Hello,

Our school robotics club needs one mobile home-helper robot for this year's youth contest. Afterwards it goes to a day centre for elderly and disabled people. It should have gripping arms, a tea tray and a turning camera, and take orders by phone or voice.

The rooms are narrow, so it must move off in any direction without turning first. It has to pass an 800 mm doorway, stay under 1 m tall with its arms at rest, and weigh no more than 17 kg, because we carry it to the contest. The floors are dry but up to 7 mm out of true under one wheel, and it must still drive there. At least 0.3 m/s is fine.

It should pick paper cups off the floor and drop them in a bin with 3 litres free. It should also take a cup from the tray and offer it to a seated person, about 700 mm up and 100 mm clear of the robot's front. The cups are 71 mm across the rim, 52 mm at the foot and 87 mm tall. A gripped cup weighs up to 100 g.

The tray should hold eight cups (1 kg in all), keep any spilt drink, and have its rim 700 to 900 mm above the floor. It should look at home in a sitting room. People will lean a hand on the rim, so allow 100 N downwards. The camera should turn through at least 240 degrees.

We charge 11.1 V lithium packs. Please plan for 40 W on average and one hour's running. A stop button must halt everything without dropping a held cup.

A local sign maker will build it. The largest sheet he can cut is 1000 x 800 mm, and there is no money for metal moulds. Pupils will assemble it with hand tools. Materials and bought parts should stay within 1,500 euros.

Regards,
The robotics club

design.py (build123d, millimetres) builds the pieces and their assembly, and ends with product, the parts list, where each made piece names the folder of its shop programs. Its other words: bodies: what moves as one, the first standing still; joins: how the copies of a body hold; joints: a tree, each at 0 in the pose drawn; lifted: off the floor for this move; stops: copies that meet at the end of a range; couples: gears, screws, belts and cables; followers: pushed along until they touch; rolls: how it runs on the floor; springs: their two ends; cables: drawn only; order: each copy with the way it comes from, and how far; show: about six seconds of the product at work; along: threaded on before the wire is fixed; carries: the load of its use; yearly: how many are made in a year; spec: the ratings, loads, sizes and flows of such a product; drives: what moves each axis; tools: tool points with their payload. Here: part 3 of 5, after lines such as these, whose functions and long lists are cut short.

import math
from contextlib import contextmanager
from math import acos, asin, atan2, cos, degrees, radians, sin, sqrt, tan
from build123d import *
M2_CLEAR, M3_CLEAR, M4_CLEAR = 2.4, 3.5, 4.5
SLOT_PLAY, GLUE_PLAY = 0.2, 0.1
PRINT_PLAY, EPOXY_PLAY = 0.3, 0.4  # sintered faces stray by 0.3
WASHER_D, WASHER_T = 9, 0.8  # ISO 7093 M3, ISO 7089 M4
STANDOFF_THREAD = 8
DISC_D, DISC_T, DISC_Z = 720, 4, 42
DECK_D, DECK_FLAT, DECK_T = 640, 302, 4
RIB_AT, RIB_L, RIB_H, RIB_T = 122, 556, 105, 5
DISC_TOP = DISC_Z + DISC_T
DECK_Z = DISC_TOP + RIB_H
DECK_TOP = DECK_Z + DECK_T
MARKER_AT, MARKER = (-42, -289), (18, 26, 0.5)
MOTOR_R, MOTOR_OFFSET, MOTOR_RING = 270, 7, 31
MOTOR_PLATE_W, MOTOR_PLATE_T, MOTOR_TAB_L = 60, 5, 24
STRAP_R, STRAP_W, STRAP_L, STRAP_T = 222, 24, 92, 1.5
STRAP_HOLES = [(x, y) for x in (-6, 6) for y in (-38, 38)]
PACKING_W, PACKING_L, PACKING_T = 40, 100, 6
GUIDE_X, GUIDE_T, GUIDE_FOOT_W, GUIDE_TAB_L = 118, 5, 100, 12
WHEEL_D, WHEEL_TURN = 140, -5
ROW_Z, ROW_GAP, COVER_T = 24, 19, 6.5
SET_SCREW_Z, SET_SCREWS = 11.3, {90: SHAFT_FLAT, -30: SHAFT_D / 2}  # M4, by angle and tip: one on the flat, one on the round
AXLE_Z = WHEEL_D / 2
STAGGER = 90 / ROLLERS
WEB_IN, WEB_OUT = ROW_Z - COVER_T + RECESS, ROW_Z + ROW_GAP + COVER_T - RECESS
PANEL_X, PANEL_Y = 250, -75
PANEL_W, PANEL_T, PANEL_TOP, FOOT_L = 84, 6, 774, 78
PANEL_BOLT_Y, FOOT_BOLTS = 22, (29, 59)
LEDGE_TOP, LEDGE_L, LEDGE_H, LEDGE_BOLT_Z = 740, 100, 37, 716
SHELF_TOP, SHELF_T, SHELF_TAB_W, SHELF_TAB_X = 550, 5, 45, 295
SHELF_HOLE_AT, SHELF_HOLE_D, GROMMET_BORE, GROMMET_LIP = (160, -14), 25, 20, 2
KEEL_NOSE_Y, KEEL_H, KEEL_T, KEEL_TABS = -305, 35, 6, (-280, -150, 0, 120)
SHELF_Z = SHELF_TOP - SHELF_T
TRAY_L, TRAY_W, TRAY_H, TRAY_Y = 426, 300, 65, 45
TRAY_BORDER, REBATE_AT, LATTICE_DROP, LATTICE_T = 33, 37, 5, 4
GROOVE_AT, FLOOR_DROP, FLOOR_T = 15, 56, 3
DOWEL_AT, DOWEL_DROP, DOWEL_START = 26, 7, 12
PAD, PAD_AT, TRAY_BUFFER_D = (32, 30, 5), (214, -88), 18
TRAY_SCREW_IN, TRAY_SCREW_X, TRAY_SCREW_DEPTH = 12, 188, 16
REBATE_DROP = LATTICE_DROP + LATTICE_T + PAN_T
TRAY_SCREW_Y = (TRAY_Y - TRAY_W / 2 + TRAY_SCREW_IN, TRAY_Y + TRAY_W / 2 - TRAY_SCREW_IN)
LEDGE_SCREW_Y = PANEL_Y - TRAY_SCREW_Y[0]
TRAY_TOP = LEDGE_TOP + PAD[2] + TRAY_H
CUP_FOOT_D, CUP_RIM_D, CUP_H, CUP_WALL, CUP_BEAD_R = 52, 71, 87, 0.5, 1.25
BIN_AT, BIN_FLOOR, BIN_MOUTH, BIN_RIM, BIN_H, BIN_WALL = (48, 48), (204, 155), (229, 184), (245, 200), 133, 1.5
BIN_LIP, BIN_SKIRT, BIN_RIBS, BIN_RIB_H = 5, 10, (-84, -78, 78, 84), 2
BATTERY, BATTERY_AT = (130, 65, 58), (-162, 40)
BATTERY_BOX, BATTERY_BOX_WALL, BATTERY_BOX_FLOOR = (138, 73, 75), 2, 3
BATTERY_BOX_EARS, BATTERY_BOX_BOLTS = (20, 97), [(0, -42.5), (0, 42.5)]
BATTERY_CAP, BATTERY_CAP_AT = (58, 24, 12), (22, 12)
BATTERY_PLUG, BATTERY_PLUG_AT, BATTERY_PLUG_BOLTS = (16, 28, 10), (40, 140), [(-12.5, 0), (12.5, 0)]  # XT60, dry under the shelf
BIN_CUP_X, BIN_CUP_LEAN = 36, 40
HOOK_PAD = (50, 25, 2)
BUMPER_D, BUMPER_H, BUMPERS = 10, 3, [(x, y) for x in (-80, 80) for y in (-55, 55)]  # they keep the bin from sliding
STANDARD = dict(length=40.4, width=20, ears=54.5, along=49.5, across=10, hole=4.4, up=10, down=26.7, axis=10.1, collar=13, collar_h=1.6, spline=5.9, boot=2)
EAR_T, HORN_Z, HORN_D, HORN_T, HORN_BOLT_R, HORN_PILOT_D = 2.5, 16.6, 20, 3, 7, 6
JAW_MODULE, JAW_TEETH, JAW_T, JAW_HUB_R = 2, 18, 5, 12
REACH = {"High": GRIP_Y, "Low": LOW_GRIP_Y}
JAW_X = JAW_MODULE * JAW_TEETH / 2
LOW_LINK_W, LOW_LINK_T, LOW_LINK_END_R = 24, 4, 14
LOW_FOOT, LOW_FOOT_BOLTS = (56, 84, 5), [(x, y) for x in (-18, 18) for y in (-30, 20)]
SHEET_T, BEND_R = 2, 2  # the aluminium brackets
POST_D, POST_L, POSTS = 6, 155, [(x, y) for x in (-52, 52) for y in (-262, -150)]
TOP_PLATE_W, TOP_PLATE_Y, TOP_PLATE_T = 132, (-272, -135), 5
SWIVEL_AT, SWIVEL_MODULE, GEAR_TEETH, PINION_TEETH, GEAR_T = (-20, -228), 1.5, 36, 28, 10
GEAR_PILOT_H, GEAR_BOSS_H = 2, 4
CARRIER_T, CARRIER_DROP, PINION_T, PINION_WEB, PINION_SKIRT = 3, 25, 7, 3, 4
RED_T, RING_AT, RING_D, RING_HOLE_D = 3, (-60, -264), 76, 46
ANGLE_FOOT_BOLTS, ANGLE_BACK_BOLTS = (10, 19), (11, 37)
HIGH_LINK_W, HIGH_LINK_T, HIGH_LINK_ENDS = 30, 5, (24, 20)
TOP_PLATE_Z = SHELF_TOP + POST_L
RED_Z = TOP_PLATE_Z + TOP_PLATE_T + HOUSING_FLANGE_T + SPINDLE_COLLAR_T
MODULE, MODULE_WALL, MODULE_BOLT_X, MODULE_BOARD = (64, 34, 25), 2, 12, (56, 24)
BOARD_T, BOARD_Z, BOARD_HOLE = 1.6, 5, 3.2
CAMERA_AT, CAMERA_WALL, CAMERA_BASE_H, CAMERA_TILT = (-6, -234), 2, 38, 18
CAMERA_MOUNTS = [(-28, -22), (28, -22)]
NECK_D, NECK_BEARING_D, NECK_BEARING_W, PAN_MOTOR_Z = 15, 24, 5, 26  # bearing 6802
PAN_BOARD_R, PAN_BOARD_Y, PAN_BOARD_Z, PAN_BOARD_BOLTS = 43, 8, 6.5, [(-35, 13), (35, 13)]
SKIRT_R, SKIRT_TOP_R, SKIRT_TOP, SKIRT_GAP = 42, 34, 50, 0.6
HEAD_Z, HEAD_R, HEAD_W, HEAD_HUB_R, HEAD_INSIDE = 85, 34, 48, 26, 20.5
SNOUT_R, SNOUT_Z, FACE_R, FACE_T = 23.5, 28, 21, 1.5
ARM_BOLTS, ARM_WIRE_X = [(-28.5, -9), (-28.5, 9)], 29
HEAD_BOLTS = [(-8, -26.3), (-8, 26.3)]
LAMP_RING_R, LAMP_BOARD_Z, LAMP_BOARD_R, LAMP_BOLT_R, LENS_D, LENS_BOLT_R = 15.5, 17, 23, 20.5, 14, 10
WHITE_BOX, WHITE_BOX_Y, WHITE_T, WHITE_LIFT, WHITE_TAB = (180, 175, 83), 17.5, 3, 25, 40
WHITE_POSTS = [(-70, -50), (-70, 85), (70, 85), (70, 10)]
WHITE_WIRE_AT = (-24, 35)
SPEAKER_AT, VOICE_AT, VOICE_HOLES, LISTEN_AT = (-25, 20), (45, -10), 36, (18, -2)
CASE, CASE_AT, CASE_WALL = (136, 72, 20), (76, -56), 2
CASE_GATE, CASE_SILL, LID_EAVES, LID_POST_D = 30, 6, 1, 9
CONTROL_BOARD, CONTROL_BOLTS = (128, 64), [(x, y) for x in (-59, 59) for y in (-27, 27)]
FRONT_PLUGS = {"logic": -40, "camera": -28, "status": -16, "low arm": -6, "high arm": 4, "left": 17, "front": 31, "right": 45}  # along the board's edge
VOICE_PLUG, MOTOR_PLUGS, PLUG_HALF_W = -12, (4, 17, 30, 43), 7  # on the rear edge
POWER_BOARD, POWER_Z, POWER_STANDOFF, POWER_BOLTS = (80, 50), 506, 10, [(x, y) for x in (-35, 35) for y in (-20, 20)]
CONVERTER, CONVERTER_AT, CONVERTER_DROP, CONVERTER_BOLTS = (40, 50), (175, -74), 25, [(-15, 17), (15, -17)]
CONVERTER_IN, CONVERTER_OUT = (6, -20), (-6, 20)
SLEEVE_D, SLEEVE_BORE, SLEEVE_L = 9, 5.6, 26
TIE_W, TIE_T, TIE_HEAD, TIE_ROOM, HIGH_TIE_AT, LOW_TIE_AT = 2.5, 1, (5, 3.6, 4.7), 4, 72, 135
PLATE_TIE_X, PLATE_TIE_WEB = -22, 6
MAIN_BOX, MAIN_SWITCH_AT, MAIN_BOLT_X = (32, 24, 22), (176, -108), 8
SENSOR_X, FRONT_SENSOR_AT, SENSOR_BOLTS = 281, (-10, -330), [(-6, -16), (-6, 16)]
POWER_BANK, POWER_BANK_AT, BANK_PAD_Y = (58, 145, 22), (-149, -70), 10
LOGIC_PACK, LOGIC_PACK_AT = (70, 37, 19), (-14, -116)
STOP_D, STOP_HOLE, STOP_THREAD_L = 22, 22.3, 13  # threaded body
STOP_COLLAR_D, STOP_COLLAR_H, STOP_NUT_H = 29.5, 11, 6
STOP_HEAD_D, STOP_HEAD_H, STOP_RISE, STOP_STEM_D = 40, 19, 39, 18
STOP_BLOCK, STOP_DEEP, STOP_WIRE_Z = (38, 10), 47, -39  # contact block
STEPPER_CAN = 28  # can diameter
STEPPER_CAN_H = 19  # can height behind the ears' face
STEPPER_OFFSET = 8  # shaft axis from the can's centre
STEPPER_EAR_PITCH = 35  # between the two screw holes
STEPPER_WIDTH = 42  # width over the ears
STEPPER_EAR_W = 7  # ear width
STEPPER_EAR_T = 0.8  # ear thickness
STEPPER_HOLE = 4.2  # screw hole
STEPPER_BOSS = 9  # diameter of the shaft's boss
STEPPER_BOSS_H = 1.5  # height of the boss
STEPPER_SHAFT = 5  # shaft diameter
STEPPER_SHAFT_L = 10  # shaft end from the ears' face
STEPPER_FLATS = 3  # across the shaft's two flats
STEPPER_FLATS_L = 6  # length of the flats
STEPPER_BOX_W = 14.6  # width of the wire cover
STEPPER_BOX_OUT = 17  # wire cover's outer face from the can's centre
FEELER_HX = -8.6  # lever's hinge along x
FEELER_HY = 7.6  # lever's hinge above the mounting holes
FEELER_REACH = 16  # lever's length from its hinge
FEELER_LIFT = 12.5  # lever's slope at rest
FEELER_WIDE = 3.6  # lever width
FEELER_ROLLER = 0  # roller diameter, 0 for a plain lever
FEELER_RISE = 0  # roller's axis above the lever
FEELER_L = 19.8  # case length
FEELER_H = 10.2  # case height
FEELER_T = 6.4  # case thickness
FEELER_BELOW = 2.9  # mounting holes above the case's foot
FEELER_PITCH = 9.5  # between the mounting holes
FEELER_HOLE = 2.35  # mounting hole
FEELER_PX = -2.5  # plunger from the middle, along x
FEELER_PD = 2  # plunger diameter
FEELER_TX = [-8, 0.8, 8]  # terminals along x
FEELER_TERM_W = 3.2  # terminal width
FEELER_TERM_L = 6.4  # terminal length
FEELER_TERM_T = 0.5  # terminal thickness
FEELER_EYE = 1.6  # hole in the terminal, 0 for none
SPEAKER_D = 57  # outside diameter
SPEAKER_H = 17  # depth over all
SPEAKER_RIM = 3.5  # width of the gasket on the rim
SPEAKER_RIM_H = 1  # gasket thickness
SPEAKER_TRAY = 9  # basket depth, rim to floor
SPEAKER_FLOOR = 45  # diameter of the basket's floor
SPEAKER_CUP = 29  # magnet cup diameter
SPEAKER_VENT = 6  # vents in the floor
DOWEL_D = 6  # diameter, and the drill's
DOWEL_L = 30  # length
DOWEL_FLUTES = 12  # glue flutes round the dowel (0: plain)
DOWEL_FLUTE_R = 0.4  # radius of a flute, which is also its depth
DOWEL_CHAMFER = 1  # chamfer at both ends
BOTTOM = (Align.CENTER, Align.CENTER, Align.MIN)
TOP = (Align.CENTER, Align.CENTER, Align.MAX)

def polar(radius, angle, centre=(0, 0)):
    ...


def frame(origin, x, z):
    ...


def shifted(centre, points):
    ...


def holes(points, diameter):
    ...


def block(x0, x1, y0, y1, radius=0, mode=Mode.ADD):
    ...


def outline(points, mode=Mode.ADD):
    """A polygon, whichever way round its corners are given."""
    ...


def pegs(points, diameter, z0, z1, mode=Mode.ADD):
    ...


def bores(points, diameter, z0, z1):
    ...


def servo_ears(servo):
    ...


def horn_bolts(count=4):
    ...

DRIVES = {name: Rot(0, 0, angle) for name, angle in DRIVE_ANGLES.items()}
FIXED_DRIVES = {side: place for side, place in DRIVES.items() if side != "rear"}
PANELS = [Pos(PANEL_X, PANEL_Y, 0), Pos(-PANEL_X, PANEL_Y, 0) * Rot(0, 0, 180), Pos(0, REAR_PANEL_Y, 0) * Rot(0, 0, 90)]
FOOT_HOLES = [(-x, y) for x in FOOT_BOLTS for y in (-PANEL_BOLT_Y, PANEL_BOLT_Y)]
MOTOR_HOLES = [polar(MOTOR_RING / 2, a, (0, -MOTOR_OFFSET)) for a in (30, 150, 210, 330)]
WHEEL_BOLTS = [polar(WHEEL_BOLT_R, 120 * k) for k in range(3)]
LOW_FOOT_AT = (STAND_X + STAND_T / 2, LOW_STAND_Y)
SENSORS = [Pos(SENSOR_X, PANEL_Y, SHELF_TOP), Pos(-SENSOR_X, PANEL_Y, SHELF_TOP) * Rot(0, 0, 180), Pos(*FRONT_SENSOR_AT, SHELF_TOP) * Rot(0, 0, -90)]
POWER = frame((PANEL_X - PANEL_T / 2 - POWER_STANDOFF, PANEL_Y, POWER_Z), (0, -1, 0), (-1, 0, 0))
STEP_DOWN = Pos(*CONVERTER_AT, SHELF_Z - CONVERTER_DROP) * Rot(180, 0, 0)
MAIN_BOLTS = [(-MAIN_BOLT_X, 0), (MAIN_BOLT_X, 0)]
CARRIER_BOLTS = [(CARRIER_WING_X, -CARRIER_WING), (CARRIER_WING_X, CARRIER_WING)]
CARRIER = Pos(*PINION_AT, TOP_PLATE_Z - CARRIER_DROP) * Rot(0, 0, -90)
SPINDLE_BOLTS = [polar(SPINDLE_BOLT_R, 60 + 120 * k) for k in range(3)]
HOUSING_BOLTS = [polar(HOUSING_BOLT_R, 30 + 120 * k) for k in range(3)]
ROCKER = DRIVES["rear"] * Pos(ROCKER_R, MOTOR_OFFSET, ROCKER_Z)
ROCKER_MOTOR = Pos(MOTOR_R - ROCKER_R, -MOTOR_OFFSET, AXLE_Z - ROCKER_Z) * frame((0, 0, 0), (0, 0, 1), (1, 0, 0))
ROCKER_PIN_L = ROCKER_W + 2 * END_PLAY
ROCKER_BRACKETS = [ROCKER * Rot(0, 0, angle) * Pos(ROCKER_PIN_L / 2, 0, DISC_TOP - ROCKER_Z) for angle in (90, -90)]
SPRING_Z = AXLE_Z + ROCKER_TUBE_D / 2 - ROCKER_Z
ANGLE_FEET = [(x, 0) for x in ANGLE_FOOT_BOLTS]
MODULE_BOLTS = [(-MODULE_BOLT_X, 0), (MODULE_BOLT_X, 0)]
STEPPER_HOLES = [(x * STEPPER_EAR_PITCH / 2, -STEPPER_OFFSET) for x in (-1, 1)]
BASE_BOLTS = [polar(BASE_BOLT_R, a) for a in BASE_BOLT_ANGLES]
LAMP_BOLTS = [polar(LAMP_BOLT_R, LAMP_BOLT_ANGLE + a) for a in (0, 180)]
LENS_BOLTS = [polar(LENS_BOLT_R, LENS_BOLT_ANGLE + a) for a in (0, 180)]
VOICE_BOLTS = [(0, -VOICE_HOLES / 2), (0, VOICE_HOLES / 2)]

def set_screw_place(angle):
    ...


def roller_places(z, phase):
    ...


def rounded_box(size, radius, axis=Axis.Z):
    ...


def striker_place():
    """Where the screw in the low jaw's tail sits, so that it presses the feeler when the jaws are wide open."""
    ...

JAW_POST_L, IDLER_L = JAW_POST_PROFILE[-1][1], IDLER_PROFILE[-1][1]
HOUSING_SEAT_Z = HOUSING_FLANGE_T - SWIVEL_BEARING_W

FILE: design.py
# ================================================================ White box, controller and bought electrics
def make_box_floor():
    length, width = WHITE_BOX[:2]
    with BuildPart() as floor:
        with BuildSketch():
            Rectangle(length - 2 * WHITE_T, width - 2 * WHITE_T)
            Rectangle(length, WHITE_TAB)
            Rectangle(WHITE_TAB, width)
            holes(shifted((0, -WHITE_BOX_Y), WHITE_POSTS) + shifted(VOICE_AT, VOICE_BOLTS), M3_CLEAR)
            holes([SPEAKER_AT] + [polar(r, 360 / n * k, SPEAKER_AT) for r, n in ((10, 6), (20, 12)) for k in range(n)], 6)  # sound holes
            holes(shifted(LISTEN_AT, [(0, y) for y in (-10, 0, 10)]), 6)  # beside the microphone
        extrude(amount=WHITE_T)
    return floor.part


def make_box_lid():
    length, width = WHITE_BOX[:2]
    with BuildPart() as lid:
        with BuildSketch():
            Rectangle(length, width)
            with Locations((-length / 2, 0), (length / 2, 0)):
                Rectangle(2 * WHITE_T + SLOT_PLAY, WHITE_TAB + SLOT_PLAY, mode=Mode.SUBTRACT)
            with Locations((0, -width / 2), (0, width / 2)):
                Rectangle(WHITE_TAB + SLOT_PLAY, 2 * WHITE_T + SLOT_PLAY, mode=Mode.SUBTRACT)
        extrude(amount=WHITE_T)
    return lid.part


def box_wall(length):
    """A wall with a notch for the floor's tab and a tab for the lid."""
    height = WHITE_BOX[2]
    block(-length / 2, length / 2, 0, height - WHITE_T)
    block(-WHITE_TAB / 2, WHITE_TAB / 2, 0, height)
    Rectangle(WHITE_TAB + SLOT_PLAY, 2 * WHITE_T, mode=Mode.SUBTRACT)


def make_box_front():
    with BuildPart() as wall:
        with BuildSketch():
            box_wall(WHITE_BOX[0])
            with Locations(*[(s * WHITE_BOX[0] / 2, WHITE_BOX[2] / 2) for s in (-1, 1)]):
                Rectangle(2 * WHITE_T + SLOT_PLAY, WHITE_TAB + SLOT_PLAY, mode=Mode.SUBTRACT)
        extrude(amount=WHITE_T)
    return wall.part


def make_box_side():
    with BuildPart() as wall:
        with BuildSketch():
            box_wall(WHITE_BOX[1] - 2 * WHITE_T)
            with Locations((0, WHITE_BOX[2] / 2)):
                Rectangle(WHITE_BOX[1], WHITE_TAB)
            holes([WHITE_WIRE_AT], 10)
        extrude(amount=WHITE_T)
    return wall.part


def make_controller_case():
    length, width, height = CASE
    with BuildPart() as case:
        with BuildSketch():
            RectangleRounded(length, width, 4)
        extrude(amount=height)
        with BuildSketch(Plane.XY.offset(CASE_WALL)):
            RectangleRounded(length - 2 * CASE_WALL, width - 2 * CASE_WALL, 2)
        extrude(amount=height, mode=Mode.SUBTRACT)
        pegs(CONTROL_BOLTS, 7, 0, BOARD_Z)
        bores(CONTROL_BOLTS, M3_CLEAR, 0, BOARD_Z)
        with Locations((-length / 2, 0, BOARD_Z)):
            Box(3 * CASE_WALL, CASE_GATE, height, align=BOTTOM, mode=Mode.SUBTRACT)  # room for a mini USB plug
        for side, first, last, high in ((-1, min(FRONT_PLUGS.values()), max(FRONT_PLUGS.values()), 8.5), (1, VOICE_PLUG, MOTOR_PLUGS[-1], 11.5)):
            with Locations(((first + last) / 2, side * width / 2, CASE_SILL)):  # the plugs go in from the sides
                Box(last - first + 2 * PLUG_HALF_W, 3 * CASE_WALL, high, align=BOTTOM, mode=Mode.SUBTRACT)
        with Locations((length / 2, 0, CASE_SILL)):
            Box(3 * CASE_WALL, 2 * PLUG_HALF_W, 8.5, align=BOTTOM, mode=Mode.SUBTRACT)  # XT30 supply plug
    return case.part


def make_controller_lid():
    """A roof with eaves, on four hollow posts that the board's screws hold."""
    foot, roof = BOARD_Z + BOARD_T, CASE[2] + PRINT_PLAY
    with BuildPart() as lid:
        with BuildSketch(Plane.XY.offset(roof)):
            RectangleRounded(CASE[0] + 2 * LID_EAVES, CASE[1] + 2 * LID_EAVES, 4 + LID_EAVES)
        extrude(amount=CASE_WALL)
        pegs(CONTROL_BOLTS, LID_POST_D, foot, roof)
        bores(CONTROL_BOLTS, 6.4, foot + CASE_WALL, roof + CASE_WALL)
        bores(CONTROL_BOLTS, M3_CLEAR, foot, roof)
    return lid.part


def make_voice_module():
    with BuildPart() as module:
        with Locations((0, 0, 3)):
            Box(34, VOICE_HOLES + 8, BOARD_T, align=BOTTOM)
            Box(12, 12, 3, align=BOTTOM)
        pegs(VOICE_BOLTS, 6, 0, 3)
        pegs([(-11, 8)], 9, 3, 10)  # microphone
        bores(VOICE_BOLTS, BOARD_HOLE, 0, 6)
    return module.part


def make_converter():
    with BuildPart() as module:
        Box(*CONVERTER, BOARD_T, align=BOTTOM)
        pegs([(3, 0)], 18, 0, 12)  # choke
        pegs([(-13, -5), (-13, 6)], 8, 0, 13)  # capacitors
        with Locations(CONVERTER_IN, CONVERTER_OUT):
            Box(10, 8, 11, align=BOTTOM)  # terminals
        bores(CONVERTER_BOLTS, BOARD_HOLE, 0, BOARD_T)
    return module.part


def make_main_switch():
    with BuildPart() as box:
        Box(*MAIN_BOX, align=BOTTOM)
        fillet(box.edges().filter_by(Axis.X), 4)
        bores(MAIN_BOLTS, 3, 0, 6)
    return box.part


def make_main_button():
    with BuildPart() as button:
        pegs([(0, 0)], 18, 2, 10)
        fillet(button.edges().group_by(Axis.Z)[-1], 2)
        pegs([(0, 0)], 10, 0, 2)
    return button.part


def make_stop_switch():
    """The collar seats on the panel at z = 0."""
    with BuildPart() as body:
        pegs([(0, 0)], STOP_COLLAR_D, 0, STOP_COLLAR_H)
        fillet(body.edges().group_by(Axis.Z)[-1], 1.2)
        pegs([(0, 0)], STOP_D, -STOP_THREAD_L, 0)
    return body.part


def make_stop_button():
    with BuildPart() as head:
        pegs([(0, 0)], STOP_HEAD_D, STOP_RISE - STOP_HEAD_H, STOP_RISE)
        fillet(head.edges().group_by(Axis.Z)[-1], STOP_HEAD_H / 2)
        pegs([(0, 0)], STOP_STEM_D, STOP_COLLAR_H, STOP_RISE - STOP_HEAD_H)
    return head.part


def make_stop_contacts():
    with BuildPart() as contacts:
        with Locations((0, 0, -STOP_THREAD_L)):
            Box(STOP_COLLAR_D, STOP_COLLAR_D, 6, align=TOP)  # coupling on the body's end
            fillet(contacts.edges().filter_by(Axis.Z), 2)
        with Locations((0, 0, -STOP_DEEP)):
            Box(*STOP_BLOCK, STOP_DEEP - STOP_THREAD_L - 6, align=BOTTOM)
    return contacts.part


def make_battery_plug():
    with BuildPart() as holder:
        add(rounded_box(BATTERY_PLUG, 2, Axis.Y))
        with BuildSketch():
            SlotCenterToCenter(2 * BATTERY_PLUG_BOLTS[1][0], 8)
            holes(BATTERY_PLUG_BOLTS, BOARD_HOLE)
        extrude(amount=SHEET_T)
    return holder.part


def make_sensor():
    with BuildPart() as sensor:
        Box(24, 42, BOARD_T, align=BOTTOM)
        with Locations((6, 0, 0)):
            Box(BOARD_T, 42, 19, align=BOTTOM)
        with Locations(*[Pos(6, y, 9.6) * Rot(0, 90, 0) for y in (-13, 13)]):  # emitter and receiver tubes
            Cylinder(8, 14, align=BOTTOM)
            bores([(0, 0)], 13, 10, 14)
            pegs([(0, 0)], 5, 10, 12.5)  # diode
        with Locations((0, -7, BOARD_T)):
            Box(4, 5, 1.5, align=BOTTOM)  # comparator
        with Locations((0, 7, BOARD_T)):
            Box(6, 6, 3.5, align=BOTTOM)  # trimmer for the range
            Cylinder(2, 4.5, align=BOTTOM)
        with Locations(*[(6 + BOARD_T / 2, 0, z) for z in (5, 9, 13)]):
            Box(1.2, 3.2, 1.6)  # resistors
        bores(SENSOR_BOLTS, BOARD_HOLE, 0, BOARD_T)
    return sensor.part


def make_sleeve():
    """Tape wound round a joint in a lead."""
    with BuildPart() as sleeve:
        Cylinder(SLEEVE_D / 2, SLEEVE_L)
        chamfer(sleeve.edges().filter_by(GeomType.CIRCLE), 1.2)
        Cylinder(SLEEVE_BORE / 2, SLEEVE_L, mode=Mode.SUBTRACT)
    return sleeve.part

def cable_tie(width, thickness, under):
    """Drawn round a link's section, with room for leads on top of it, and under it if asked."""
    half = [(2, -TIE_ROOM)] * under + [(width / 2, 0), (width / 2, thickness), (2, thickness + TIE_ROOM)]
    loop = half + [(-y, z) for y, z in half[::-1]]
    with BuildPart() as tie:
        with BuildSketch(Plane.YZ):
            outline(loop)
            offset(amount=TIE_T)
            outline(loop, Mode.SUBTRACT)
        extrude(amount=TIE_W / 2, both=True)
        with Locations((0, (width + TIE_HEAD[1]) / 2, thickness / 2)):
            Box(*TIE_HEAD)
    return tie.part


def make_high_tie():
    return cable_tie(HIGH_LINK_W, HIGH_LINK_T, True)


def make_low_tie():
    return cable_tie(LOW_LINK_W, LOW_LINK_T, False)


def make_plate_tie():
    return cable_tie(PLATE_TIE_WEB, RED_T, False)


def make_post_tie():
    """Drawn round a post and the lead that runs beside it."""
    with BuildPart() as tie:
        with BuildSketch():
            with Locations((POST_D / 2, 0)):
                SlotCenterToCenter(POST_D, POST_D + 2 * TIE_T)
                SlotCenterToCenter(POST_D, POST_D, mode=Mode.SUBTRACT)
        extrude(amount=TIE_W / 2, both=True)
        with Locations((POST_D / 2, (POST_D + TIE_HEAD[1]) / 2)):
            Box(*TIE_HEAD)
    return tie.part


def make_bumper():
    with BuildPart() as bumper:
        pegs([(0, 0)], BUMPER_D, -BUMPER_H, 0)
    return bumper.part


def make_hook_pad():
    return rounded_box(HOOK_PAD, 2)


def make_grommet():
    with BuildPart() as grommet:
        pegs([(0, 0)], SHELF_HOLE_D, 0, SHELF_T)
        for z in (-GROMMET_LIP, SHELF_T):
            pegs([(0, 0)], SHELF_HOLE_D + GROMMET_LIP, z, z + GROMMET_LIP)
        bores([(0, 0)], GROMMET_BORE, -GROMMET_LIP, SHELF_T + GROMMET_LIP)
    return grommet.part


def make_sensor_plug():
    return rounded_box((6, 10, 8), 0.5)


# ================================================================ Standard units
def make_stepper_motor():
    with BuildPart() as motor:
        with Locations((0, -STEPPER_OFFSET, -STEPPER_CAN_H)):
            Cylinder(STEPPER_CAN / 2, STEPPER_CAN_H, align=(Align.CENTER, Align.CENTER, Align.MIN))
        fillet(motor.edges().group_by(Axis.Z)[0], 0.8)
        with BuildSketch(Plane.XY.offset(-STEPPER_EAR_T)):
            with Locations((0, -STEPPER_OFFSET)):
                SlotOverall(STEPPER_WIDTH, STEPPER_EAR_W)
        extrude(amount=STEPPER_EAR_T)
        Cylinder(STEPPER_BOSS / 2, STEPPER_BOSS_H, align=(Align.CENTER, Align.CENTER, Align.MIN))
        with Locations((-STEPPER_EAR_PITCH / 2, -STEPPER_OFFSET, 0), (STEPPER_EAR_PITCH / 2, -STEPPER_OFFSET, 0)):
            Cylinder(STEPPER_HOLE / 2, 4 * STEPPER_EAR_T, mode=Mode.SUBTRACT)
        Cylinder(STEPPER_SHAFT / 2 + 0.05, 12, mode=Mode.SUBTRACT)  # the shaft's bearing
    return motor.part


def make_stepper_cover():
    with BuildPart() as cover:
        with Locations((0, -STEPPER_OFFSET - STEPPER_BOX_OUT, -STEPPER_CAN_H + 1)):
            Box(STEPPER_BOX_W, STEPPER_BOX_OUT, STEPPER_CAN_H - 2.5, align=(Align.CENTER, Align.MIN, Align.MIN))
        fillet(cover.edges().filter_by(Axis.Z), 1)
        with Locations((0, -STEPPER_OFFSET, -STEPPER_CAN_H / 2)):
            Cylinder(STEPPER_CAN / 2, STEPPER_CAN_H, mode=Mode.SUBTRACT)  # hugs the can
    return cover.part


def make_stepper_shaft():
    with BuildPart() as shaft:
        with Locations((0, 0, -5.5)):
            Cylinder(STEPPER_SHAFT / 2, STEPPER_SHAFT_L + 5.5, align=(Align.CENTER, Align.CENTER, Align.MIN))
        with Locations((0, STEPPER_FLATS / 2, STEPPER_SHAFT_L - STEPPER_FLATS_L)):
            Box(STEPPER_SHAFT, STEPPER_SHAFT, STEPPER_FLATS_L, align=(Align.CENTER, Align.MIN, Align.MIN), mode=Mode.SUBTRACT)
        with Locations((0, -STEPPER_FLATS / 2, STEPPER_SHAFT_L - STEPPER_FLATS_L)):
            Box(STEPPER_SHAFT, STEPPER_SHAFT, STEPPER_FLATS_L, align=(Align.CENTER, Align.MAX, Align.MIN), mode=Mode.SUBTRACT)
    return shaft.part


def make_feeler_case():
    top = FEELER_H - FEELER_BELOW
    with BuildPart() as case:
        with Locations((0, top - FEELER_H / 2, FEELER_T / 2)):
            Box(FEELER_L, FEELER_H, FEELER_T)
        chamfer(case.edges().filter_by(Axis.Z), 0.4)
        with Locations((-FEELER_PITCH / 2, 0, FEELER_T / 2), (FEELER_PITCH / 2, 0, FEELER_T / 2)):
            Cylinder(FEELER_HOLE / 2, FEELER_T, mode=Mode.SUBTRACT)
        with Locations((FEELER_PX, top - 1.4, FEELER_T / 2)):
            Box(FEELER_PD + 0.9, 2.8, FEELER_PD + 0.1, mode=Mode.SUBTRACT)  # the plunger's guide
        with Locations((FEELER_HX, FEELER_HY, FEELER_T / 2)):
            Cylinder(0.65, FEELER_WIDE + 0.2, mode=Mode.SUBTRACT)  # groove for the lever's hinge
        with BuildSketch(Plane.XY.offset(FEELER_T - 1.2)):
            with Locations((0, top - FEELER_H / 2)):
                Rectangle(FEELER_L, FEELER_H)
                Rectangle(FEELER_L - 0.4, FEELER_H - 0.4, mode=Mode.SUBTRACT)
        extrude(amount=0.15, mode=Mode.SUBTRACT)  # joint of case and cover
    return case.part


def make_feeler_lever():
    under = (FEELER_PX - FEELER_HX) * math.tan(math.radians(FEELER_LIFT)) + FEELER_HY  # the lever's height over the plunger
    foot = FEELER_H - FEELER_BELOW - 1
    with BuildPart() as lever:
        with Locations(Location((FEELER_HX, FEELER_HY, FEELER_T / 2), (0, 0, FEELER_LIFT))):
            Cylinder(0.6, FEELER_WIDE)  # rolled end, the hinge
            with Locations((FEELER_REACH / 2, 0, 0)):
                Box(FEELER_REACH, 0.3, FEELER_WIDE)
            if FEELER_ROLLER:
                with Locations((FEELER_REACH, FEELER_RISE / 2 + 0.3, FEELER_WIDE / 2 - 0.15), (FEELER_REACH, FEELER_RISE / 2 + 0.3, 0.15 - FEELER_WIDE / 2)):
                    Box(2, FEELER_RISE + 0.9, 0.3)  # ears
                with Locations((FEELER_REACH, FEELER_RISE, 0)):
                    Cylinder(FEELER_ROLLER / 2, FEELER_WIDE - 0.6)
                    Cylinder(0.6, FEELER_WIDE + 0.4)
        with Locations(Location((FEELER_PX, (under - 0.1 + foot) / 2, FEELER_T / 2), (90, 0, 0))):
            Cylinder(FEELER_PD / 2, under - 0.1 - foot)  # the plunger, which follows the lever
    return lever.part


def make_feeler_terminals():
    with BuildPart() as tabs:
        with Locations(*[(x, -FEELER_BELOW - FEELER_TERM_L / 2, FEELER_T / 2) for x in FEELER_TX]):
            Box(FEELER_TERM_T, FEELER_TERM_L, FEELER_TERM_W)
        if FEELER_EYE:
            with Locations(*[Location((x, -FEELER_BELOW - FEELER_TERM_L + 2.2, FEELER_T / 2), (0, 90, 0)) for x in FEELER_TX]):
                Cylinder(FEELER_EYE / 2, 2, mode=Mode.SUBTRACT)
    return tabs.part


def make_speaker_basket():
    a, b, g = SPEAKER_D / 2 - SPEAKER_RIM - 0.8, SPEAKER_FLOOR / 2, -SPEAKER_RIM_H
    with BuildPart() as basket:
        with BuildSketch(Plane.XZ):  # 0.5 mm sheet, pressed to a tray with a flat rim
            with BuildLine():
                Polyline((0, -SPEAKER_TRAY), (b, -SPEAKER_TRAY), (a, g), (SPEAKER_D / 2, g), (SPEAKER_D / 2, g - 0.5), (a + 0.5, g - 0.5), (b + 0.4, -SPEAKER_TRAY - 0.5), (0, -SPEAKER_TRAY - 0.5), close=True)
            make_face()
        revolve(axis=Axis.Z)
        with PolarLocations((SPEAKER_CUP + SPEAKER_FLOOR) / 4, 6):
            Cylinder(SPEAKER_VENT / 2, 100, mode=Mode.SUBTRACT)
        with Locations((0, 0, -SPEAKER_H)):
            Cylinder(SPEAKER_CUP / 2, SPEAKER_H - SPEAKER_TRAY, align=(Align.CENTER, Align.CENTER, Align.MIN))  # the magnet in its cup
        fillet(basket.edges().group_by(Axis.Z)[0], 0.5)
    return basket.part


def make_speaker_cone():
    a, g, c = SPEAKER_D / 2 - SPEAKER_RIM, -SPEAKER_RIM_H, SPEAKER_CUP * 0.36
    roll, low = 0.07 * SPEAKER_D, -SPEAKER_TRAY + 0.6
    with BuildPart() as cone:
        with BuildSketch(Plane.XZ):  # rim, roll, cone and dome: one curve drawn twice, 0.25 mm apart
            with BuildLine():
                for up in (0, 0.25):
                    Line((a - 0.02, g + up), (a - 0.8, g + up))
                    ThreePointArc((a - 0.8, g + up), (a - 0.8 - roll / 2, g + up + 0.1 * roll), (a - 0.8 - roll, g + up))
                    Line((a - 0.8 - roll, g + up), (c, low + up))
                    ThreePointArc((c, low + up), (c / 2, low + up + 0.19 * c), (0, low + up + 0.25 * c))
                Line((a - 0.02, g), (a - 0.02, g + 0.25))
                Line((0, low + 0.25 * c), (0, low + 0.25 * c + 0.25))
            make_face()
        revolve(axis=Axis.Z)
    return cone.part


def make_speaker_gasket():
    with BuildPart() as gasket:
        Cylinder(SPEAKER_D / 2, SPEAKER_RIM_H, align=(Align.CENTER, Align.CENTER, Align.MAX))
        Cylinder(SPEAKER_D / 2 - SPEAKER_RIM, SPEAKER_RIM_H, align=(Align.CENTER, Align.CENTER, Align.MAX), mode=Mode.SUBTRACT)
    return gasket.part


def make_speaker_terminals():
    wide = (SPEAKER_FLOOR - SPEAKER_CUP) / 2 - 0.6
    with BuildPart() as terminals:
        with Locations((0, -(SPEAKER_FLOOR + SPEAKER_CUP) / 4, -SPEAKER_TRAY - 0.5)):
            Box(SPEAKER_CUP * 0.38, wide, 0.6, align=(Align.CENTER, Align.CENTER, Align.MAX))
        with Locations((-SPEAKER_CUP * 0.1, -(SPEAKER_FLOOR + SPEAKER_CUP) / 4, -SPEAKER_TRAY - 1.1), (SPEAKER_CUP * 0.1, -(SPEAKER_FLOOR + SPEAKER_CUP) / 4, -SPEAKER_TRAY - 1.1)):
            Cylinder(min(wide, SPEAKER_CUP * 0.2) * 0.4, 0.2, align=(Align.CENTER, Align.CENTER, Align.MAX))  # solder
    return terminals.part


def make_dowel_dowel():
    with BuildPart() as dowel:
        with BuildSketch():
            Circle(DOWEL_D / 2)
            for k in range(DOWEL_FLUTES):
                a = 2 * math.pi * (k + 0.5) / DOWEL_FLUTES
                with Locations((DOWEL_D / 2 * math.cos(a), DOWEL_D / 2 * math.sin(a))):
                    Circle(DOWEL_FLUTE_R, mode=Mode.SUBTRACT)
        extrude(amount=DOWEL_L / 2, both=True)
        with BuildPart(mode=Mode.INTERSECT):  # a wider rod whose chamfers trim the ends
            Cylinder(DOWEL_D / 2 + 1, DOWEL_L)
            chamfer(edges().filter_by(GeomType.CIRCLE), DOWEL_CHAMFER + 1)
    return dowel.part


# ================================================================ Fasteners
def pan_screw(d, length, head=None):
    head_d, head_h = head or {2: (4, 1.6), 3: (5.6, 2.4), 4: (8, 3.1)}[d]
    with BuildPart() as screw:
        pegs([(0, 0)], head_d, 0, head_h)
        fillet(screw.edges().group_by(Axis.Z)[-1], 0.45 * head_h)
        pegs([(0, 0)], d, -length, 0)
        with Locations((0, 0, head_h)):
            Box(0.5 * head_d, 0.12 * head_d, head_h, mode=Mode.SUBTRACT)
            Box(0.12 * head_d, 0.5 * head_d, head_h, mode=Mode.SUBTRACT)
    return screw.part


def tapping_screw(d, length):
    return pan_screw(d, length, {2.2: (4.2, 1.8), 2.9: (5.5, 2.4)}[d])


def socket_screw(profile, key, top):
    with BuildPart() as screw:
        with BuildSketch(Plane.XZ):
            outline(profile)
        revolve(axis=Axis.Z)
        with BuildSketch(Plane.XY.offset(top)):
            RegularPolygon(key / 2, 6, major_radius=False)
        extrude(amount=-0.7 * key, mode=Mode.SUBTRACT)
    return screw.part


def cap_screw(length):
    return socket_screw([(0, -length), (2, -length), (2, 0), (3.5, 0), (3.5, 4), (0, 4)], 3, 4)


def sunk_screw(length):
    return socket_screw([(0, -length), (1.5, -length), (1.5, -1.86), (3.36, 0), (0, 0)], 2, 0)


def set_screw(length):
    return socket_screw([(0, -length), (1.5, -length), (2, 0.5 - length), (2, 0), (0, 0)], 2, 0)


def standoff(length):
    with BuildPart() as part:
        with BuildSketch():
            RegularPolygon(5.5 / 2, 6, major_radius=False)
        extrude(amount=length)
        bores([(0, 0)], 3, 0, STANDOFF_THREAD)
        bores([(0, 0)], 3, length - STANDOFF_THREAD, length)
    return part.part


def hexagon(flats, height, bore):
    with BuildPart() as part:
        with BuildSketch():
            RegularPolygon(flats / 2, 6, major_radius=False)
            holes([(0, 0)], bore)
        extrude(amount=height)
    return part.part


# ================================================================ Every copy, in the order of assembly
PLACES, BODIES, JOINS, STEPS = {}, {"base": []}, [], [[]]
UP, DOWN = (0, 0, 1), (0, 0, -1)
FLIP = Rot(180, 0, 0)


def way_of(place, way):
    return [round(v, 5) + 0.0 for v in (place * Pos(*way)).position - place.position]


def named(piece, place, body):
    PLACES.setdefault(piece, []).append(place)
    name = f"{piece}-{len(PLACES[piece])}"
    BODIES.setdefault(body, []).append(name)
    return name


def step(copies, direction, travel, beyond=None):
    if beyond:
        return {"put": copies, "path": [[round(v * travel, 3) for v in direction], list(beyond)]}
    return {"put": copies, "from": list(direction), "travel": travel}


def put(piece, *places, body="base", way=UP, travel=20, beyond=None):
    """Adds copies. Each comes in from its own direction `way`, and before that along `beyond`; those that come the same way share a step."""
    names, steps = [named(piece, place, body) for place in places], {}
    for name, place in zip(names, places):
        steps.setdefault(tuple(way_of(place, way)), []).append(name)
    STEPS[-1] += [step(copies, direction, travel, beyond) for direction, copies in steps.items()]
    return names if len(names) > 1 else names[0]


def put_unit(*parts, way=UP, travel=30, beyond=None):
    """Adds a bought unit, given as (piece, place, body) for each of its parts."""
    names = [named(*part) for part in parts]
    STEPS[-1].append(step(names, way_of(parts[0][1], way), travel, beyond))
    return names


@contextmanager
def group(name, way, travel):
    """What is built aside and then goes in as one."""
    STEPS.append([])
    yield
    steps = STEPS.pop()
    STEPS[-1] += [{"group": name, "steps": steps}, step(["@" + name], way, travel)]


def join(how, first, *others):
    JOINS.extend([first, other, how] for other in others)


def screws(size, place, points, z=0, body="base", kind="Screw", clear=1, beyond=None):
    """Screws whose heads bear at height z of that place."""
    return put(f"{kind} {size}", *[place * Pos(x, y, z) for x, y in points], body=body, travel=float(size.split("x")[1]) + clear, beyond=beyond)


def bolts(size, place, points, z, grip, body="base", beyond=None, nut="Lock nut"):
    """Screws through a stack, with nuts under it; M4 nuts bear on washers."""
    names = screws(size, place, points, z, body)
    for piece in ["Washer"] * size.startswith("M4") + [nut]:
        spare = float(size.split("x")[1]) - grip
        put(f"{piece} {size[:2]}", *[place * Pos(x, y, z - grip) * FLIP * Rot(0, 0, 90) for x, y in points], body=body, travel=spare + 1, beyond=beyond)
        grip += WASHER_T
    return names


def mirrored(points):
    """The same points in a frame that is flipped about x."""
    return [(x, -y) for x, y in points]


def put_servo(kind, place, fixed, moving, way=UP, turn=0):
    return put_unit((f"{kind} case", place, fixed), (f"{kind} output", place * Rot(0, 0, turn), moving), way=way, travel=35)


def put_stepper(place, fixed, moving, way, turn=0):
    return put_unit(("Stepper", place, fixed), ("Stepper shaft", place * Rot(0, 0, turn), moving), ("Stepper cover", place, fixed), way=way, travel=40)[:2]


def put_module(place, body, screw, nuts=0):
    put("Module floor", place, body=body)
    put("Servo board", place * Pos(0, 0, BOARD_Z), body=body)
    if nuts:
        bolts(screw, place, MODULE_BOLTS, BOARD_Z + BOARD_T, BOARD_Z + BOARD_T + nuts, body, nut="Nut")
    else:
        screws(screw, place, MODULE_BOLTS, BOARD_Z + BOARD_T, body)
    hood = put("Module hood", place, body=body, travel=25)
    screws("2.2x9.5", place * Pos(0, 0, BOARD_Z / 2) * Rot(90, 0, 0), [(0, 0)], MODULE[1] / 2, body, "Tapping screw")
    return hood


def put_jaws(arm, palm, palm_t, body):
    """The post and both jaws on a palm whose servo is in place; gives the screw that presses the feeler, if there is one."""
    post, striker = palm * Pos(-JAW_X, 0, 0), None
    put("Jaw post", post, body=body)
    screws("M3x8", post * FLIP, [(0, 0)], palm_t, body)
    driven, idler = palm * Pos(JAW_X, 0, HORN_Z), palm * Pos(-JAW_X, 0, HORN_Z + JAW_T) * Rot(0, 180, 0)
    for role, place, way in (("driven", driven, UP), ("idler", idler, DOWN)):
        name = f"{arm.lower()} {role} jaw"
        with group(name, way_of(place, way), 10):
            finger = put(f"{arm} {role} jaw", place, body=name)
            join("glue", finger, put("Jaw pad", place * Pos(-JAW_X, REACH[arm]), body=name, way=(-1, 0, 0), travel=5))
            if name == "low driven jaw":
                striker = bolts("M3x20", place, [striker_place()], JAW_T, JAW_T, name)
    screws("M3x8", driven, horn_bolts(2), JAW_T, f"{arm.lower()} driven jaw")
    put("Large washer", post * Pos(0, 0, JAW_POST_L), body=body, travel=3)
    screws("M3x8", post, [(0, 0)], JAW_POST_L + WASHER_T, body)
    return striker


# Screws in tapped metal take a locking varnish that doesn't craze acrylic; it is not listed among the joins

# ---- Base and wheel drives
MOTOR = frame((MOTOR_R, 0, AXLE_Z), (0, 0, 1), (1, 0, 0))
disc = put("Lower disc", Pos(0, 0, DISC_Z))
ribs = put("Rib", *[frame((x - RIB_T / 2, 0, DISC_TOP + RIB_H / 2), (0, 1, 0), (1, 0, 0)) for x in (-RIB_AT, RIB_AT)], way=(0, 1, 0), travel=10)
ribs += put("Rib", *[frame((0, y - RIB_T / 2, DISC_TOP + RIB_H / 2), (1, 0, 0), (0, 1, 0)) for y in (-RIB_AT, RIB_AT)], way=(0, -1, 0), travel=120)
motor_plates, WHEEL_DRIVES, TYRES = [], {}, {}
for side, drive in FIXED_DRIVES.items():
    strap = drive * Pos(STRAP_R, MOTOR_OFFSET, DISC_TOP + PACKING_T)
    put("Motor packing", strap * Pos(0, 0, -PACKING_T))
    with group(f"{side} motor", UP, 70):
        motor_plates.append(put("Motor plate", drive * MOTOR))
        WHEEL_DRIVES[side] = put_unit(("Gearmotor", drive * MOTOR, "base"), ("Gearmotor shaft", drive * MOTOR * Rot(0, 0, WHEEL_TURN), f"{side} wheel"), way=DOWN)
        screws("M3x8", drive * MOTOR, MOTOR_HOLES, MOTOR_PLATE_T)
    put("Motor strap", strap, travel=45)
    bolts("M3x20", strap * FLIP, STRAP_HOLES, PACKING_T + DISC_T, STRAP_T + PACKING_T + DISC_T)  # driven from below
REAR_MOTOR, ROCKER_AXIS, SPRING_SEAT = ROCKER * ROCKER_MOTOR, ROCKER * Rot(90, 0, 0), ROCKER * Pos(GUIDE_X, 0, SPRING_Z)
with group("rocker", UP, 60):
    rocker = put("Rocker", ROCKER, body="rocker")
    WHEEL_DRIVES["rear"] = put_unit(("Gearmotor", REAR_MOTOR, "rocker"), ("Gearmotor shaft", REAR_MOTOR * Rot(0, 0, WHEEL_TURN), "rear wheel"), way=DOWN, travel=170)
    screws("M3x8", REAR_MOTOR, MOTOR_HOLES, MOTOR_PLATE_T, "rocker")
    put("Rocker pin", ROCKER_AXIS * Pos(0, 0, -ROCKER_PIN_L / 2), travel=ROCKER_PIN_L + 5)
    for bracket in ROCKER_BRACKETS:
        put("Angle bracket", bracket, way=(1, 0, 0))
        screws("M3x8", bracket * Pos(0, 0, ANGLE_BACK_BOLTS[0]) * Rot(0, 90, 0), [(0, 0)], SHEET_T)
for bracket in ROCKER_BRACKETS:
    bolts("M3x12", bracket, ANGLE_FEET, SHEET_T, SHEET_T + DISC_T)
rocker_spring = put("Rocker spring", SPRING_SEAT, body="rocker")
rocker_guide = put("Rocker guide", ROCKER * frame((GUIDE_X - GUIDE_T / 2, 0, 0), (0, 1, 0), (1, 0, 0)), way=(0, 1, 0), travel=100)
motor_plates.append(rocker_guide)
join("glue", disc, *ribs, *motor_plates)

for side, drive in DRIVES.items():
    wheel, body = drive * MOTOR * Rot(0, 0, WHEEL_TURN), f"{side} wheel"
    with group(body, way_of(wheel, UP), 50):
        put("Wheel hub", wheel, body=body)
        put("Wheel cover", wheel * Pos(0, 0, ROW_Z) * FLIP, body=body, way=DOWN, travel=35)
        TYRES[side] = put("Roller", *[wheel * p for p in roller_places(ROW_Z, -STAGGER)], body=body, way=(0, 1, 0))
        put("Wheel core", wheel * Pos(0, 0, ROW_Z + ROW_GAP / 2), body=body, travel=30)
        TYRES[side] += put("Roller", *[wheel * p for p in roller_places(ROW_Z + ROW_GAP, STAGGER)], body=body, way=(0, 1, 0))
        put("Wheel cover", wheel * Pos(0, 0, ROW_Z + ROW_GAP), body=body)
        screws("M4x35", wheel, WHEEL_BOLTS, WEB_OUT, body, "Cap screw")
    for angle, tip in SET_SCREWS.items():
        screws("M4x6", wheel * set_screw_place(angle), [(0, 0)], tip + 6, body, "Set screw")

# ---- Deck, uprights and shelf: their nuts go on before the deck is cemented down
SHELF = Pos(0, 0, SHELF_TOP)
UNDER_SHELF = Pos(0, 0, SHELF_Z) * FLIP
with group("deck", UP, 20):
    deck = put("Deck", Pos(0, 0, DECK_Z))
    join("glue", deck, put("Marker tape", Pos(*MARKER_AT, DECK_TOP)))
    low_foot = put("Low foot", Pos(*LOW_FOOT_AT, DECK_TOP))
    bolts("M3x16", Pos(*LOW_FOOT_AT, DECK_TOP), LOW_FOOT_BOLTS, LOW_FOOT[2], LOW_FOOT[2] + DECK_T)
    battery_box = put("Battery box", Pos(*BATTERY_AT, DECK_TOP))
    bolts("M3x12", Pos(*BATTERY_AT, DECK_TOP), BATTERY_BOX_BOLTS, BATTERY_BOX_FLOOR, BATTERY_BOX_FLOOR + DECK_T)
    with group("frame", UP, 200):
        shelf = put("Shelf", Pos(0, 0, SHELF_Z))
        join("snap", put("Grommet", Pos(*SHELF_HOLE_AT, SHELF_Z)), shelf)
        keel = put("Keel", frame((-KEEL_T / 2, 0, SHELF_Z), (0, 1, 0), (1, 0, 0)), way=(0, -1, 0))
        cross_rib = put("Cross rib", frame((0, PANEL_Y + KEEL_T / 2, SHELF_Z), (1, 0, 0), (0, -1, 0)), way=(0, -1, 0), travel=45)
        uprights = [put(piece, panel, way=(1, 0, 0), travel=60) for piece, panel in zip(("Right upright", "Upright", "Rear upright"), PANELS)]
        join("glue", shelf, keel, cross_rib, *uprights)  # the cut acrylic is annealed before it is cemented
        join("glue", cross_rib, keel, *uprights[:2])
        join("glue", keel, uprights[2])
        strips = put("Upright strip", *[panel * frame((PANEL_T / 2, 0, SHELF_Z), (0, 1, 0), (1, 0, 0)) for panel in PANELS], travel=60)
        for upright, strip in zip(uprights, strips):
            join("glue", upright, strip)
    for panel in PANELS:
        bolts("M4x20", panel, FOOT_HOLES, DECK_TOP + PANEL_T, PANEL_T + DECK_T)
join("glue", deck, *ribs, *motor_plates)

# ---- What the shelf carries
for sensor in SENSORS:
    put_unit(("Obstacle sensor", sensor, "base"), ("Sensor plug", sensor * Pos(-8, 0, BOARD_T), "base"))
    bolts("M3x12", sensor, SENSOR_BOLTS, BOARD_T, BOARD_T + SHELF_T)
for piece, place, points, gap, wall, short in (("Power board", POWER, POWER_BOLTS, POWER_STANDOFF, PANEL_T, "M3x6"), ("Step-down module", STEP_DOWN, CONVERTER_BOLTS, CONVERTER_DROP, SHELF_T, "M3x8")):
    put(f"Standoff {gap}", *[place * Pos(x, y, -gap) for x, y in points])
    screws("M3x10", place * FLIP, mirrored(points), gap + wall)
    put(piece, place, travel=3, beyond=(0, 0, -70))
    screws(short, place, points, BOARD_T, clear=20, beyond=(0, 0, -70))
MAIN = SHELF * Pos(*MAIN_SWITCH_AT)
put_unit(("Main switch", MAIN, "base"), ("Main button", MAIN * Pos(MAIN_BOX[0] / 2, 0, MAIN_BOX[2] / 2 + 1) * Rot(0, 90, 0), "base"))
screws("M3x10", UNDER_SHELF, mirrored(shifted(MAIN_SWITCH_AT, MAIN_BOLTS)))
BATTERY_JOINT = Pos(*BATTERY_PLUG_AT, SHELF_Z) * FLIP
put("Battery plug", BATTERY_JOINT)
bolts("M3x14", SHELF * Pos(*BATTERY_PLUG_AT), BATTERY_PLUG_BOLTS, 0, SHELF_T + SHEET_T)
CONTROL = SHELF * Pos(*CASE_AT, BOARD_Z)
put("Controller case", SHELF * Pos(*CASE_AT))
put("Control board", CONTROL, travel=25)
put("Controller lid", SHELF * Pos(*CASE_AT), travel=25)
bolts("M3x20", CONTROL, CONTROL_BOLTS, BOARD_T + CASE_WALL, CASE_WALL + BOARD_T + BOARD_Z + SHELF_T, beyond=(0, 0, -KEEL_H - 10))
BANK, LOGIC = SHELF * Pos(*POWER_BANK_AT, HOOK_PAD[2]), SHELF * Pos(*LOGIC_PACK_AT, HOOK_PAD[2])
for piece, place, pad in (("Power bank", BANK, BANK * Pos(0, BANK_PAD_Y) * Rot(0, 0, 90)), ("Logic pack", LOGIC, LOGIC)):
    join("glue", put("Hook pad", pad * Pos(0, 0, -HOOK_PAD[2])), shelf, put(piece, place))  # hook and loop, which parts by hand

BOX = SHELF * Pos(0, WHITE_BOX_Y, WHITE_LIFT)
put("Standoff 25", *[SHELF * Pos(*p) for p in WHITE_POSTS])
screws("M3x10", UNDER_SHELF, mirrored(WHITE_POSTS))
with group("voice box", UP, 30):
    box_floor = put("Box floor", BOX)
    SPEAKER = BOX * Pos(*SPEAKER_AT, WHITE_T) * FLIP
    join("glue", box_floor, put_unit(*[(f"Speaker {part}", SPEAKER, "base") for part in ("gasket", "basket", "cone", "terminals")], way=DOWN)[0])
    put("Voice module", BOX * Pos(*VOICE_AT, WHITE_T))
    bolts("M3x14", BOX * Pos(*VOICE_AT), VOICE_BOLTS, WHITE_T + 3 + BOARD_T, WHITE_T + 3 + BOARD_T)
    sides = [put("Box side", BOX * frame((x, 0, 0), (0, 1, 0), (1, 0, 0)), way=(0, 0, s)) for x, s in ((-WHITE_BOX[0] / 2, -1), (WHITE_BOX[0] / 2 - WHITE_T, 1))]
    fronts = put("Box front", *[BOX * Rot(0, 0, a) * frame((0, WHITE_T - WHITE_BOX[1] / 2, 0), (1, 0, 0), (0, -1, 0)) for a in (0, 180)])
    join("glue", box_floor, *sides, *fronts)
    for wall in sides:
        join("glue", wall, *fronts)
screws("M3x8", SHELF, WHITE_POSTS, WHITE_LIFT + WHITE_T)
join("rests", put("Box lid", BOX * Pos(0, 0, WHITE_BOX[2] - WHITE_T)), *sides, *fronts)

# ---- Bin, battery and a cup that was picked up
BIN, lean = Pos(*BIN_AT, DECK_TOP + BUMPER_H), radians(BIN_CUP_LEAN)
BIN_BED = BIN.position.Z + BIN_WALL
BATTERY_TOP = DECK_TOP + BATTERY_BOX_FLOOR + BATTERY[2]
bead_r, bead_z = CUP_RIM_D / 2 - CUP_BEAD_R, CUP_H - CUP_BEAD_R
cup_rim_z = BIN_BED + (CUP_FOOT_D / 2 - bead_r) * sin(lean) + bead_z * cos(lean)
bin_front = BIN_AT[1] + BIN_WALL - (BIN_FLOOR[1] + (BIN_MOUTH[1] - BIN_FLOOR[1]) * (cup_rim_z - BIN_BED) / (BIN_H - BIN_WALL)) / 2
BIN_CUP = Pos(BIN_CUP_X, bin_front + CUP_BEAD_R + bead_r * cos(lean) + bead_z * sin(lean), BIN_BED + CUP_FOOT_D / 2 * sin(lean)) * Rot(BIN_CUP_LEAN, 0, 0)
bumpers = put("Bumper", *[Pos(*p, DECK_TOP) * FLIP for p in shifted(BIN_AT, BUMPERS)], way=DOWN)
join("glue", deck, *bumpers)
bin_ = put_unit(("Bin", BIN, "base"), *[("Bin latch", BIN * Rot(0, 0, a) * Pos(BIN_RIM[0] / 2, 0, BIN_H - BIN_LIP), "base") for a in (0, 180)],
                travel=10, beyond=(0, -420, 0))[0]
battery, guard = put_unit(("Battery", Pos(*BATTERY_AT, BATTERY_TOP - BATTERY[2]), "base"), ("Battery guard", Pos(*BATTERY_AT, BATTERY_TOP) * Pos(*BATTERY_CAP_AT), "base"),
                          travel=100, beyond=(-300, 0, 0))
join("rests", bin_, *bumpers)
join("rests", battery, battery_box)
join("rests", put("Battery lid", Pos(*BATTERY_AT, DECK_TOP + BATTERY_BOX[2]), beyond=(-300, 0, 0)), battery_box)
join("glue", guard, battery)
join("rests", put("Paper cup", BIN_CUP, way=(0, 0.8, 0.9), travel=160, beyond=(0, -420, 0)), bin_)

# ---- Camera
CAMERA = SHELF * Pos(*CAMERA_AT)
HEAD = CAMERA * Pos(0, 0, HEAD_Z) * Rot(90 - CAMERA_TILT, 0, 0)
TILT_MOTOR, PAN_MOTOR = HEAD * frame((HEAD_INSIDE, 0, 0), (0, 1, 0), (1, 0, 0)), CAMERA * Pos(0, 0, PAN_MOTOR_Z)
LAMPS = HEAD * Pos(0, 0, LAMP_BOARD_Z)

with group("camera", UP, 30):
    camera_base = put("Camera base", CAMERA)
    neck = CAMERA * Pos(0, 0, CAMERA_BASE_H - NECK_BEARING_W)
    outer_ring, inner_ring = put_unit(("Neck bearing outer", neck, "base"), ("Neck bearing inner", neck, "camera yoke"))
    with group("camera yoke", UP, 20):
        with group("camera head", (-1, 0, 0), 15):
            head_front = put("Head front", HEAD, body="camera head")
            join("glue", head_front, put("Lamp face", HEAD * Pos(0, 0, SNOUT_Z - FACE_T), body="camera head"))
            with group("lamp board", way_of(HEAD, DOWN), 35):
                put("Lamp board", LAMPS, body="camera head")
                put("Lens module", LAMPS, body="camera head", way=DOWN)
                screws("M2x6", LAMPS, LENS_BOLTS, BOARD_T, "camera head")
            screws("2.2x6.5", LAMPS * FLIP, mirrored(LAMP_BOLTS), 0, "camera head", "Tapping screw")
            with group("head back", way_of(HEAD, DOWN), 20):
                put("Head back", HEAD, body="camera head")
                TILT_DRIVE = put_stepper(TILT_MOTOR, "camera head", "camera yoke", (0, 1, 0), CAMERA_TILT - 90)
                screws("M3x8", TILT_MOTOR, STEPPER_HOLES, HEAD_W / 2 - HEAD_INSIDE, "camera head", "Countersunk screw")
                put("Nut M3", *[TILT_MOTOR * Pos(x, y, -STEPPER_EAR_T) * FLIP * Rot(0, 0, 90) for x, y in STEPPER_HOLES], body="camera head", travel=5, beyond=way_of(HEAD, (0, 0, 30)))
            screws("2.2x9.5", HEAD * FLIP, HEAD_BOLTS, 4, "camera head", "Tapping screw")
        yoke = put("Camera yoke", CAMERA, body="camera yoke", way=(1, 0, 0), travel=15)
        put("Camera arm", CAMERA, body="camera yoke", way=(-1, 0, 0))
        screws("2.2x9.5", CAMERA * Pos(0, 0, SKIRT_TOP - 2.5) * FLIP, ARM_BOLTS, 0, "camera yoke", "Tapping screw")
    join("glue", outer_ring, camera_base)  # epoxy fills both seats
    join("glue", yoke, inner_ring)
    PAN_DRIVE = put_stepper(PAN_MOTOR, "base", "camera yoke", DOWN)
    join("glue", yoke, PAN_DRIVE[1], TILT_DRIVE[1])
    screws("2.9x9.5", PAN_MOTOR * FLIP, mirrored(STEPPER_HOLES), STEPPER_EAR_T, kind="Tapping screw")
    PAN_BOARD = CAMERA * Pos(0, 0, PAN_BOARD_Z)
    with group("camera bottom", DOWN, 25):
        put("Camera bottom", CAMERA)
        put("Pan board", PAN_BOARD)
        screws("2.2x6.5", PAN_BOARD, PAN_BOARD_BOLTS, BOARD_T, kind="Tapping screw")
    screws("2.9x9.5", CAMERA * FLIP, mirrored(BASE_BOLTS), -2.8, kind="Tapping screw")
screws("2.9x13", UNDER_SHELF, mirrored(shifted(CAMERA_AT, CAMERA_MOUNTS)), kind="Tapping screw")

# ---- High arm: swivel
put("Post", *[SHELF * Pos(*p) for p in POSTS])
screws("M3x12", UNDER_SHELF, mirrored(POSTS))
SWIVEL = Pos(*SWIVEL_AT, RED_Z)
with group("top plate", UP, 30):
    put("Top plate", Pos(0, 0, TOP_PLATE_Z))
    put("Standoff 25", *[CARRIER * Pos(*p) for p in CARRIER_BOLTS], way=DOWN)
    screws("M3x12", CARRIER, CARRIER_BOLTS, CARRIER_DROP + TOP_PLATE_T)
    HOUSING = Pos(*SWIVEL_AT, TOP_PLATE_Z + TOP_PLATE_T)
    BEARING = HOUSING * Pos(0, 0, HOUSING_SEAT_Z)
    with group("swivel bearing", UP, 10):
        housing = put("Swivel housing", HOUSING)
        outer_ring, inner_ring = put_unit(("Swivel bearing outer", BEARING, "base"), ("Swivel bearing inner", BEARING, "swivel"))
        join("press", outer_ring, housing)
        spindle = put("Swivel spindle", SWIVEL, body="swivel")
        join("press", spindle, inner_ring)
    screws("M3x8", HOUSING * FLIP, mirrored(HOUSING_BOLTS), TOP_PLATE_T)
    put("Swivel gear", BEARING, body="swivel", way=DOWN)
    put("Ring plate", Pos(0, 0, RED_Z), body="swivel")
    join("press", put("Spindle liner", BEARING * Pos(0, 0, GEAR_PILOT_H), body="swivel"), spindle)
    screws("2.9x19", SWIVEL, SPINDLE_BOLTS, RED_T, "swivel", "Tapping screw")
    with group("swivel drive", DOWN, 20):
        put("Servo carrier", CARRIER)
        SWIVEL_DRIVE = put_servo("Swivel servo", CARRIER, "base", "swivel pinion")
        bolts("M3x12", CARRIER, servo_ears(STANDARD), EAR_T, EAR_T + CARRIER_T)
        put("Swivel pinion", CARRIER * Pos(0, 0, HORN_Z), body="swivel pinion")
        screws("M3x6", CARRIER, horn_bolts(2), HORN_Z + PINION_WEB, "swivel pinion")
    screws("M3x8", CARRIER * FLIP, CARRIER_BOLTS, CARRIER_T)
screws("M3x12", Pos(0, 0, TOP_PLATE_Z), POSTS, TOP_PLATE_T)

# ---- Ledges, tray and the cup on it
ledges = []
for piece, panel in zip(("Ledge", "Ledge", "Rear ledge"), PANELS):
    ledges.append(put(piece, panel * Pos(-PANEL_T / 2, 0, LEDGE_TOP)))
    bolts("M4x25", panel * frame((PANEL_T / 2, 0, LEDGE_BOLT_Z), (0, 1, 0), (1, 0, 0)), [(-PANEL_BOLT_Y, 0), (PANEL_BOLT_Y, 0)], 0, 2 * PANEL_T)
for side, ledge in zip((1, -1), ledges):
    join("glue", put("Tray pad", Pos(side * PAD_AT[0], PAD_AT[1], LEDGE_TOP)), ledge)
tray_screws = [[(side * x, y) for side in (-1, 1)] for x, y in zip((TRAY_SCREW_X, LEDGE_SCREW_Y), TRAY_SCREW_Y)]
for piece, points in zip(("Tray foot", "Tall tray foot"), tray_screws):
    put(piece, *[Pos(*p, LEDGE_TOP) for p in points])
TRAY = Pos(0, TRAY_Y, TRAY_TOP)
with group("tray", UP, 60):
    tray_floor = put("Tray floor", TRAY * Pos(0, 0, -FLOOR_DROP))
    short_rails = put("Short rail", *[TRAY * Rot(0, 0, a) * Pos(0, -TRAY_L / 2) for a in (90, -90)], way=(0, -1, 0))
    dowel_places = [Pos(x * (TRAY_L / 2 - DOWEL_AT), DOWEL_START + (DOWEL_L - TRAY_W) / 2, -DOWEL_DROP) * Rot(-90, 0, 0) for x in (-1, 1)]
    dowels = put("Dowel", *[TRAY * Rot(0, 0, a) * place for a in (0, 180) for place in dowel_places], way=DOWN, travel=25)
    long_rails = put("Long rail", *[TRAY * Rot(0, 0, a) * Pos(0, -TRAY_W / 2) for a in (0, 180)], way=(0, -1, 0), travel=50)
for points, aside in zip(tray_screws, ((0, -60, 0), (0, -120, 0))):
    screws("2.9x25", Pos(0, 0, LEDGE_TOP) * FLIP, mirrored(points), PANEL_T, kind="Tapping screw", beyond=aside)
drip_pan = put("Drip pan", TRAY * Pos(0, 0, -REBATE_DROP), travel=60)
lattice = put("Tray lattice", TRAY * Pos(0, 0, -LATTICE_DROP - LATTICE_T))
join("glue", tray_floor, *short_rails, *long_rails)
join("rests", drip_pan, *long_rails, *short_rails)
join("rests", lattice, drip_pan)
